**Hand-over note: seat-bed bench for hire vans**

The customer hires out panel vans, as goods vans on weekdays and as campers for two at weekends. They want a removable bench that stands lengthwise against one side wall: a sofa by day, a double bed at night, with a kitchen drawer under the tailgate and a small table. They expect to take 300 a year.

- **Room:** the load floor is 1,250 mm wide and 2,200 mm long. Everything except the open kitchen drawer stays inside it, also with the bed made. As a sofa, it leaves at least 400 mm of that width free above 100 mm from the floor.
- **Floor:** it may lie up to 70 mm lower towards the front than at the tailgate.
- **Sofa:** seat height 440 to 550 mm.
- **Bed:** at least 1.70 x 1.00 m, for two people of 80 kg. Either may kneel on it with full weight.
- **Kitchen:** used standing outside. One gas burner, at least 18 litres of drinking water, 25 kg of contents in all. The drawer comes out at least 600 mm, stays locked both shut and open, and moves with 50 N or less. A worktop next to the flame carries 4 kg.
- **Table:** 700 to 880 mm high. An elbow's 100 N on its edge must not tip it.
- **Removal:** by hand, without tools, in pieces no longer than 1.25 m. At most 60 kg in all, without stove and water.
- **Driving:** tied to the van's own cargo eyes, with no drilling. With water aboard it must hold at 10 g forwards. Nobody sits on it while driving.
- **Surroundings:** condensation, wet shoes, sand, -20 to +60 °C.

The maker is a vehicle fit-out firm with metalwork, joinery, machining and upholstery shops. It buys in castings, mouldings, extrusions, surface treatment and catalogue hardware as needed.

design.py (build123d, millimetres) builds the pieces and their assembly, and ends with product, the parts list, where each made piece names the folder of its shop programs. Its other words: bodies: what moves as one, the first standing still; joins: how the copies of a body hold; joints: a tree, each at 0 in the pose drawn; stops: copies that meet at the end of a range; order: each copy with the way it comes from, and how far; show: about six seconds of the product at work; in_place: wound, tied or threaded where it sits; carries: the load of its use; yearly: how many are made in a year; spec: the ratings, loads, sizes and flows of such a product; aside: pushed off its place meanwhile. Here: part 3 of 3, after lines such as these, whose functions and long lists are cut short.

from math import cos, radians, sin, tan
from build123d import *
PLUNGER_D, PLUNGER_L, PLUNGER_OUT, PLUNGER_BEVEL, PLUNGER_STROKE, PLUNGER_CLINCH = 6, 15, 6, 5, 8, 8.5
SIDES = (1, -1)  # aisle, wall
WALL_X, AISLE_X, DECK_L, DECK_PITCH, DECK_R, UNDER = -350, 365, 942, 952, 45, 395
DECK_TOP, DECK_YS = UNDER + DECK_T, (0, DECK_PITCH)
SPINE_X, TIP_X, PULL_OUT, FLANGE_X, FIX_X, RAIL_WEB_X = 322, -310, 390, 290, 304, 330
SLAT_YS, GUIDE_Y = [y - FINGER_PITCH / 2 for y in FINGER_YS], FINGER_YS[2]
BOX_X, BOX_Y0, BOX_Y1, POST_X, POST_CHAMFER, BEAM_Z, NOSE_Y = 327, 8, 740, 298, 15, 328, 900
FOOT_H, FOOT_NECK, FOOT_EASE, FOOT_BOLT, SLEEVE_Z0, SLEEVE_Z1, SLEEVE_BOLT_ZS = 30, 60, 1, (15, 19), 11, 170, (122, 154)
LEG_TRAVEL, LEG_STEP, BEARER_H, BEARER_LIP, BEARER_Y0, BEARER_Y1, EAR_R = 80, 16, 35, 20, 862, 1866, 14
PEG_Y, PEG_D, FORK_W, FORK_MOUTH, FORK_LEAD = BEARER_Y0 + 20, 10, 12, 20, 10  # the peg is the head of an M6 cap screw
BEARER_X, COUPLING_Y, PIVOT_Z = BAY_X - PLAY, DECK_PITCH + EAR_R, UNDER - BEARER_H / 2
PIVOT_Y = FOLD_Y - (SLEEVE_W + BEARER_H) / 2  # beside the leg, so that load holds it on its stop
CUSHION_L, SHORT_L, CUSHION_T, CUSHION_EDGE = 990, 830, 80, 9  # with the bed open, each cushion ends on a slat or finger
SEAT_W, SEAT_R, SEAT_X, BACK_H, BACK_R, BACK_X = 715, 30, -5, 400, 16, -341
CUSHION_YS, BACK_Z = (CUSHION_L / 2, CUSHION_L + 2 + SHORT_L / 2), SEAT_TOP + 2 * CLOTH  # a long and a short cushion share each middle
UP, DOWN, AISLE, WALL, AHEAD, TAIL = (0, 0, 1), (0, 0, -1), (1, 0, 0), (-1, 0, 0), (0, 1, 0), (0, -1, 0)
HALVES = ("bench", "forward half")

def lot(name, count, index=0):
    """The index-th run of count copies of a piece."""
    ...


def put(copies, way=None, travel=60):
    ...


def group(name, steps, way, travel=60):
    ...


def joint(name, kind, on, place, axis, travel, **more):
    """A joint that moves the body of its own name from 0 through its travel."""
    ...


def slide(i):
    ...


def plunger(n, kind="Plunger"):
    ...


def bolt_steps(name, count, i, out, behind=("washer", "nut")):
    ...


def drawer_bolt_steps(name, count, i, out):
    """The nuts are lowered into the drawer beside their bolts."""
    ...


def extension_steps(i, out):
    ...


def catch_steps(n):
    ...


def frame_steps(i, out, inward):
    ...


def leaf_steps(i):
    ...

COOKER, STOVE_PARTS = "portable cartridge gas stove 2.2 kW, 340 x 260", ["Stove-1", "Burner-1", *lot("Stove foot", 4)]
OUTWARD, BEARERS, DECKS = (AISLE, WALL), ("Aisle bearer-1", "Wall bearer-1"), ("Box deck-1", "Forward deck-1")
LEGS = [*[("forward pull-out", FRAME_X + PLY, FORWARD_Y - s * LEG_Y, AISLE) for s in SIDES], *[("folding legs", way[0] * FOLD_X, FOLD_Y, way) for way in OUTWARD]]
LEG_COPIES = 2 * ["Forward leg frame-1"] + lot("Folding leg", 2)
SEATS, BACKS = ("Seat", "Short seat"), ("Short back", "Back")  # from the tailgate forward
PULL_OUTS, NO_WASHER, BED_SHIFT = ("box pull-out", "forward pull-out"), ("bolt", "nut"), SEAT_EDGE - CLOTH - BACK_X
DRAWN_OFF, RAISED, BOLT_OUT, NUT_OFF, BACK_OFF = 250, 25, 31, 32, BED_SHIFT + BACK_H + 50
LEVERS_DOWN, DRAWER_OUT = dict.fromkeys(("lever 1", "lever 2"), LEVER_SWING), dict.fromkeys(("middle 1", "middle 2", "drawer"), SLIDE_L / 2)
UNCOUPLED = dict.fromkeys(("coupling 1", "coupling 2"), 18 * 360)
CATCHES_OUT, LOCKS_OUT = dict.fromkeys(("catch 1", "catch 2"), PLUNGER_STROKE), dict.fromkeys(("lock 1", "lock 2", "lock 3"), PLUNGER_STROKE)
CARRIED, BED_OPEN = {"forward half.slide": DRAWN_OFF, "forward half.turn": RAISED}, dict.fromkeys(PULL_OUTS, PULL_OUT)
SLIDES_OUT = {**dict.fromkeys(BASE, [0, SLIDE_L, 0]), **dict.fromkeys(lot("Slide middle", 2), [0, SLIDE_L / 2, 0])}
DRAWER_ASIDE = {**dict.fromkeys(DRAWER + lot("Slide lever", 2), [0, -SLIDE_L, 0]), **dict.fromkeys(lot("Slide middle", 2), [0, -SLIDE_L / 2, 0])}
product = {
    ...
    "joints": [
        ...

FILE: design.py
        *[joint(name, "slide", on, [SPINE_X, y + GUIDE_Y, UNDER], AISLE, PULL_OUT, after={f"catch {n}": PLUNGER_STROKE}, holds_by=[f"Catch pin-{n}", f"Leaf-{n}"])
          for n, name, on, y in zip((1, 2), PULL_OUTS, HALVES, DECK_YS)],
        *[joint(name, "screw", on, [s * BOX_X, COUPLING_Y, PIVOT_Z], AISLE, UNCOUPLED[name], pitch=1.25, comes_out=True)  # both knobs face the aisle
          for name, on, s in zip(UNCOUPLED, reversed(HALVES), SIDES)],

        joint("forward half", "turn-slide", "bench", [0, PEG_Y, PIVOT_Z], AHEAD, (DRAWN_OFF, RAISED), about=AISLE,
              comes_out=True, after={**UNCOUPLED, "forward half.slide": DRAWN_OFF}, holds_by=["Coupling knob-1", "Aisle frame-1"]),
        joint("folding legs", "hinge", "forward half", [0, PIVOT_Y, PIVOT_Z], WALL, 90, after={**CARRIED, **LOCKS_OUT}, holds_by=["Plunger pin-1", "Leg brace-1"]),

        *[each for i, (_, x, y, way) in enumerate(LEGS) for n, z in enumerate(SLEEVE_BOLT_ZS, 2 * i + 1) for each in (
            joint(f"leg bolt {n}", "slide", f"extension {i + 1}", [x, y, z], way, BOLT_OUT, comes_out=True, after={**BED_OPEN, f"leg nut {n}": 360 * NUT_OFF},
                  holds_by=[f"Leg bolt-{n}", f"Leg nut-{n}"]),
            joint(f"leg nut {n}", "screw", f"leg bolt {n}", [x, y, z], [-v for v in way], 360 * NUT_OFF, pitch=1, comes_out=True, after=BED_OPEN))],
        # A sleeve is bolted on again through another pair of its leg's holes, in steps of 16
        *[joint(f"extension {i + 1}", "slide", on, [x, y, SLEEVE_Z1], DOWN, LEG_TRAVEL, comes_out=True, holds_by=[f"Leg sleeve-{i + 1}", LEG_COPIES[i]],
                after={**CARRIED, **BED_OPEN, **{f"leg {kind} {2 * i + n}": out for kind, out in (("nut", 360 * NUT_OFF), ("bolt", BOLT_OUT)) for n in (1, 2)}})
          for i, (on, x, y, _) in enumerate(LEGS)],
        # Hook tape holds a back cushion's foot; a sitter tips it against the van's wall
        *[joint(f"back {n}", "turn-slide", on, [BACK_X, y, DECK_TOP + CUSHION_T], AISLE, (BACK_OFF, 90), about=AHEAD, loose=True,
                after={f"back {n}.slide": BACK_OFF}) for n, on, y in zip((1, 2), HALVES, CUSHION_YS)],
    ],
    "stops": [
        {"joint": "forward half.slide", "at": 0, "between": ["Aisle bearer-1", "Peg bolt-1"]},
        *[{"joint": name, "at": 0, "between": [f"Leaf-{i + 1}", DECKS[i]]} for i, name in enumerate(PULL_OUTS)],
        *[{"joint": name, "at": PULL_OUT, "between": [f"Leaf-{i + 1}", f"Guide roller-{2 * i + 1}"]} for i, name in enumerate(PULL_OUTS)],
        {"joint": "worktop", "at": 0, "between": ["Worktop-1", "Upper front-1"]},
        {"joint": "worktop", "at": 180, "between": ["Worktop-1", "Right drawer side-1"]},
        {"joint": "folding legs", "at": 0, "between": ["Folding leg-1", "Aisle bearer-1"]},
        {"joint": "folding legs", "at": 90, "between": ["Leg sleeve-3", "Aisle bearer-1"]},
        *[{"joint": f"extension {n}", "at": 0, "between": [f"Foot-{n}", leg]} for n, leg in enumerate(LEG_COPIES, 1)],
    ],
    "order": [
        *group("base", [
            put("End runner-1"), put(["Aisle sill-1", "Wall sill-1"], UP), put("Middle runner-1", DOWN), put(lot("Runner screw", 8), DOWN),
            *[step for i, way in enumerate((WALL, AISLE)) for step in (put(slide(i), way), put(lot("Slide screw", 3, i), way))],
            *group("kitchen", [
                put("Drawer floor-1"), put("Left drawer side-1", WALL), put(["Drawer divider-1", "Drawer back-1"], AISLE), put("Right drawer side-1", AISLE),
                *[put(lot("Drawer screw", 2, i), way) for i, way in enumerate((*OUTWARD, DOWN))], *drawer_bolt_steps("Floor", 2, 0, DOWN),
                *group("front", [put("Lower front-1"), put(lot("Stove cheek", 2), AHEAD), put("Upper front-1", TAIL), put("Lashing sign-1", TAIL)], TAIL, 330),
                *[{"put": lot("Cheek spacer", 2, i), "path": [[0, 20 * SIDES[i % 2], 0], [0, 0, 300]]} for i in range(4)],
                *[step for i, way in enumerate(OUTWARD) for step in (*drawer_bolt_steps("Divider", 2, i, way), *drawer_bolt_steps("Cheek", 4, i, way))]], TAIL, 760),
            *[{**step, "aside": SLIDES_OUT} for i, way in enumerate(OUTWARD) for step in bolt_steps("Slide", 3, i, way)],
            put(STOVE_PARTS, UP, 400), put(lot("Stove clamp", 2), UP, 400), {**put(lot("Clamp bolt", 2), DOWN), "aside": SLIDES_OUT}, put(lot("Clamp nut", 2), UP, 400),
            *group("table base", [put("Socket plate-1"), put(lot("Plate nut", 4), UP, 10), put(lot("Socket nut", 6), DOWN, 10),
                                  put("Socket-1", UP), put(lot("Socket bolt", 6), UP)], UP),
            put(lot("Plate bolt", 4), DOWN)], UP),
        put("End panel-1", AHEAD), put("Wall panel-1", WALL),
        put("Drawer stop-1", UP, 400),  # it lies on the sills until the side frames stand, whose top flanges would bar its way
        *group("aisle side", [put("Aisle frame-1"), *frame_steps(0, AISLE, WALL), *catch_steps(1)], UP, 400),
        *group("wall side", [put("Wall frame-1"), put([*lot("Panel nut", 4, 1), "Coupling nut-2"], WALL, 10), *frame_steps(1, WALL, AISLE)], UP, 400),
        *[put(lot("Sill screw", 4, i), way) for i, way in enumerate(OUTWARD)],
        *[{**put(lot("Panel bolt", 4, i), way), "aside": DRAWER_ASIDE} for i, way in enumerate((TAIL, AISLE))],
        put(lot("Stop bolt", 2), AHEAD),
        *[put(can, UP, 400) for can in lot("Canister", 2)], {"put": ["Strap-1"], "in_place": "threaded"},
        put("Worktop-1", UP), put(lot("Lid washer", 2), UP), *bolt_steps("Lid", 1, 0, TAIL, ["nut"]), *bolt_steps("Lid", 1, 1, AHEAD, ["nut"]),
        *group("box top", [put("Box deck-1"), *leaf_steps(0), put("End rail-1", TAIL), put(lot("End rail screw", 3), TAIL)], UP),
        put(lot("Deck bolt", 12), UP), put("Box leg frame-1", AISLE), put(lot("Frame washer", 3), AISLE), put(lot("Frame screw", 3), AISLE),
        *group("forward half", [
            put("Forward deck-1"), *leaf_steps(1),
            *group("aisle channel", [put(BEARERS[0]), put(lot("Deck nut", 6, 2), DOWN, 10), put("Coupling nut-1", WALL),
                                     put(plunger(1), WALL), put(plunger(3), WALL), *catch_steps(2)], DOWN),
            *group("wall channel", [put(BEARERS[1]), put(lot("Deck nut", 6, 3), DOWN, 10), put(plunger(2), AISLE)], DOWN),
            put(lot("Deck bolt", 12, 1), UP),
            {"group": "trestle", "steps": [put("Leg brace-1"), *[step for i, way in enumerate(OUTWARD) for step in (
                put(f"Folding leg-{i + 1}", OUTWARD[1 - i]), *bolt_steps("Leg", 2, i + 4, way), *extension_steps(i + 2, way))]]},
            {**put("@trestle", DOWN), "aside": {f"Plunger pin-{n}": [-s * PLUNGER_STROKE, 0, 0] for n, s in zip((1, 2), SIDES)}},
            put(lot("Pivot washer", 2), TAIL, 30),
            *[step for i, way in enumerate(OUTWARD) for step in (put(f"Pivot bolt-{i + 1}", way), put(f"Pivot nut-{i + 1}", OUTWARD[1 - i]))],
            *group("leg frame", [put("Forward leg frame-1"), *extension_steps(0, AISLE), *extension_steps(1, AISLE)], AISLE),
            put(lot("Frame washer", 3, 1), AISLE), put(lot("Frame knob", 3), AISLE)], AHEAD, DRAWN_OFF),
        put("Coupling knob-1", AISLE), {"put": ["Inner knob-1"], "path": [[60, 0, 0], [0, 0, -100], [700, 0, 0]]},
        *group("table", [put("Table top-1"), put("Socket-2", WALL), put(lot("Table screw", 6), WALL)], AISLE, 80),
        *group("column", [put("Column-1"), put("Column plug-1", TAIL), put("Column plug-2", AHEAD)], AISLE),
        {"put": lot("Cord", 2), "in_place": "tied"},
        *[step for n, seat in enumerate(SEATS, 1) for step in group(f"seat {n}", [
            put(f"{seat} cover-1"), put(f"Loop tape-{2 * n - 1}", AISLE), put(f"Loop tape-{2 * n}", UP), put(f"Zip-{n}", WALL),
            put(f"{seat} foam-1", DOWN, 100), put(f"{seat} lining-1", DOWN)], UP)],
        *[step for n, back in enumerate(BACKS, 1) for step in group(f"back cushion {n}", [
            put(f"{back} cover-1"), put([f"Hook tape-{n}", f"Zip-{n + 2}"], DOWN), put(f"{back} foam-1", AISLE, 100), put(f"{back} face-1", AISLE)], UP)],
    ],
    "show": [
        {"move": {**UNCOUPLED, **LOCKS_OUT}, "seconds": 0.4},
        {"move": {"forward half.slide": 140}, "seconds": 0.3},
        {"move": {"forward half.turn": 3}, "seconds": 0.2},
        {"move": {"folding legs": 90}, "seconds": 0.5},
        *[{"move": {"lock 3": out}, "seconds": 0.1} for out in (0, PLUNGER_STROKE)],
        {"move": {"folding legs": 0}, "seconds": 0.4},
        {"move": {"forward half.turn": 0, **dict.fromkeys(LOCKS_OUT, 0)}, "seconds": 0.2},
        {"move": {"forward half.slide": 0}, "seconds": 0.3},
        {"move": {**dict.fromkeys(UNCOUPLED, 0), **LEVERS_DOWN, **CATCHES_OUT}, "seconds": 0.3},
        {"move": DRAWER_OUT, "seconds": 1},
        {"move": {**BED_OPEN, "worktop": 180, **dict.fromkeys(LEVERS_DOWN, 0)}, "seconds": 1},
        {"move": {"back 1.slide": BED_SHIFT, "back 2.slide": BED_SHIFT, **dict.fromkeys(CATCHES_OUT, 0)}, "seconds": 0.7},
        {"move": {"back 1.turn": 90, "back 2.turn": 90}, "seconds": 0.6},
    ],
    # It stands by itself; for driving and cooking, straps from its four lashing eyes to the van's hold it down, and are left out
    "carries": [*[{"on": [deck, f"Leaf-{n}"], "newtons": 900} for n, deck in enumerate(DECKS, 1)],
                {"on": ["Drawer floor-1"], "newtons": 300}, {"on": ["Worktop-1"], "newtons": 50}],
    "spec": {"size": [1940, 1120, 895], "grams": 60000, "hot": {"Burner-1": 300},
             "work": [{"drive": name, "by": "hand", "out": name, "travel": PULL_OUT} for name in PULL_OUTS]},
}
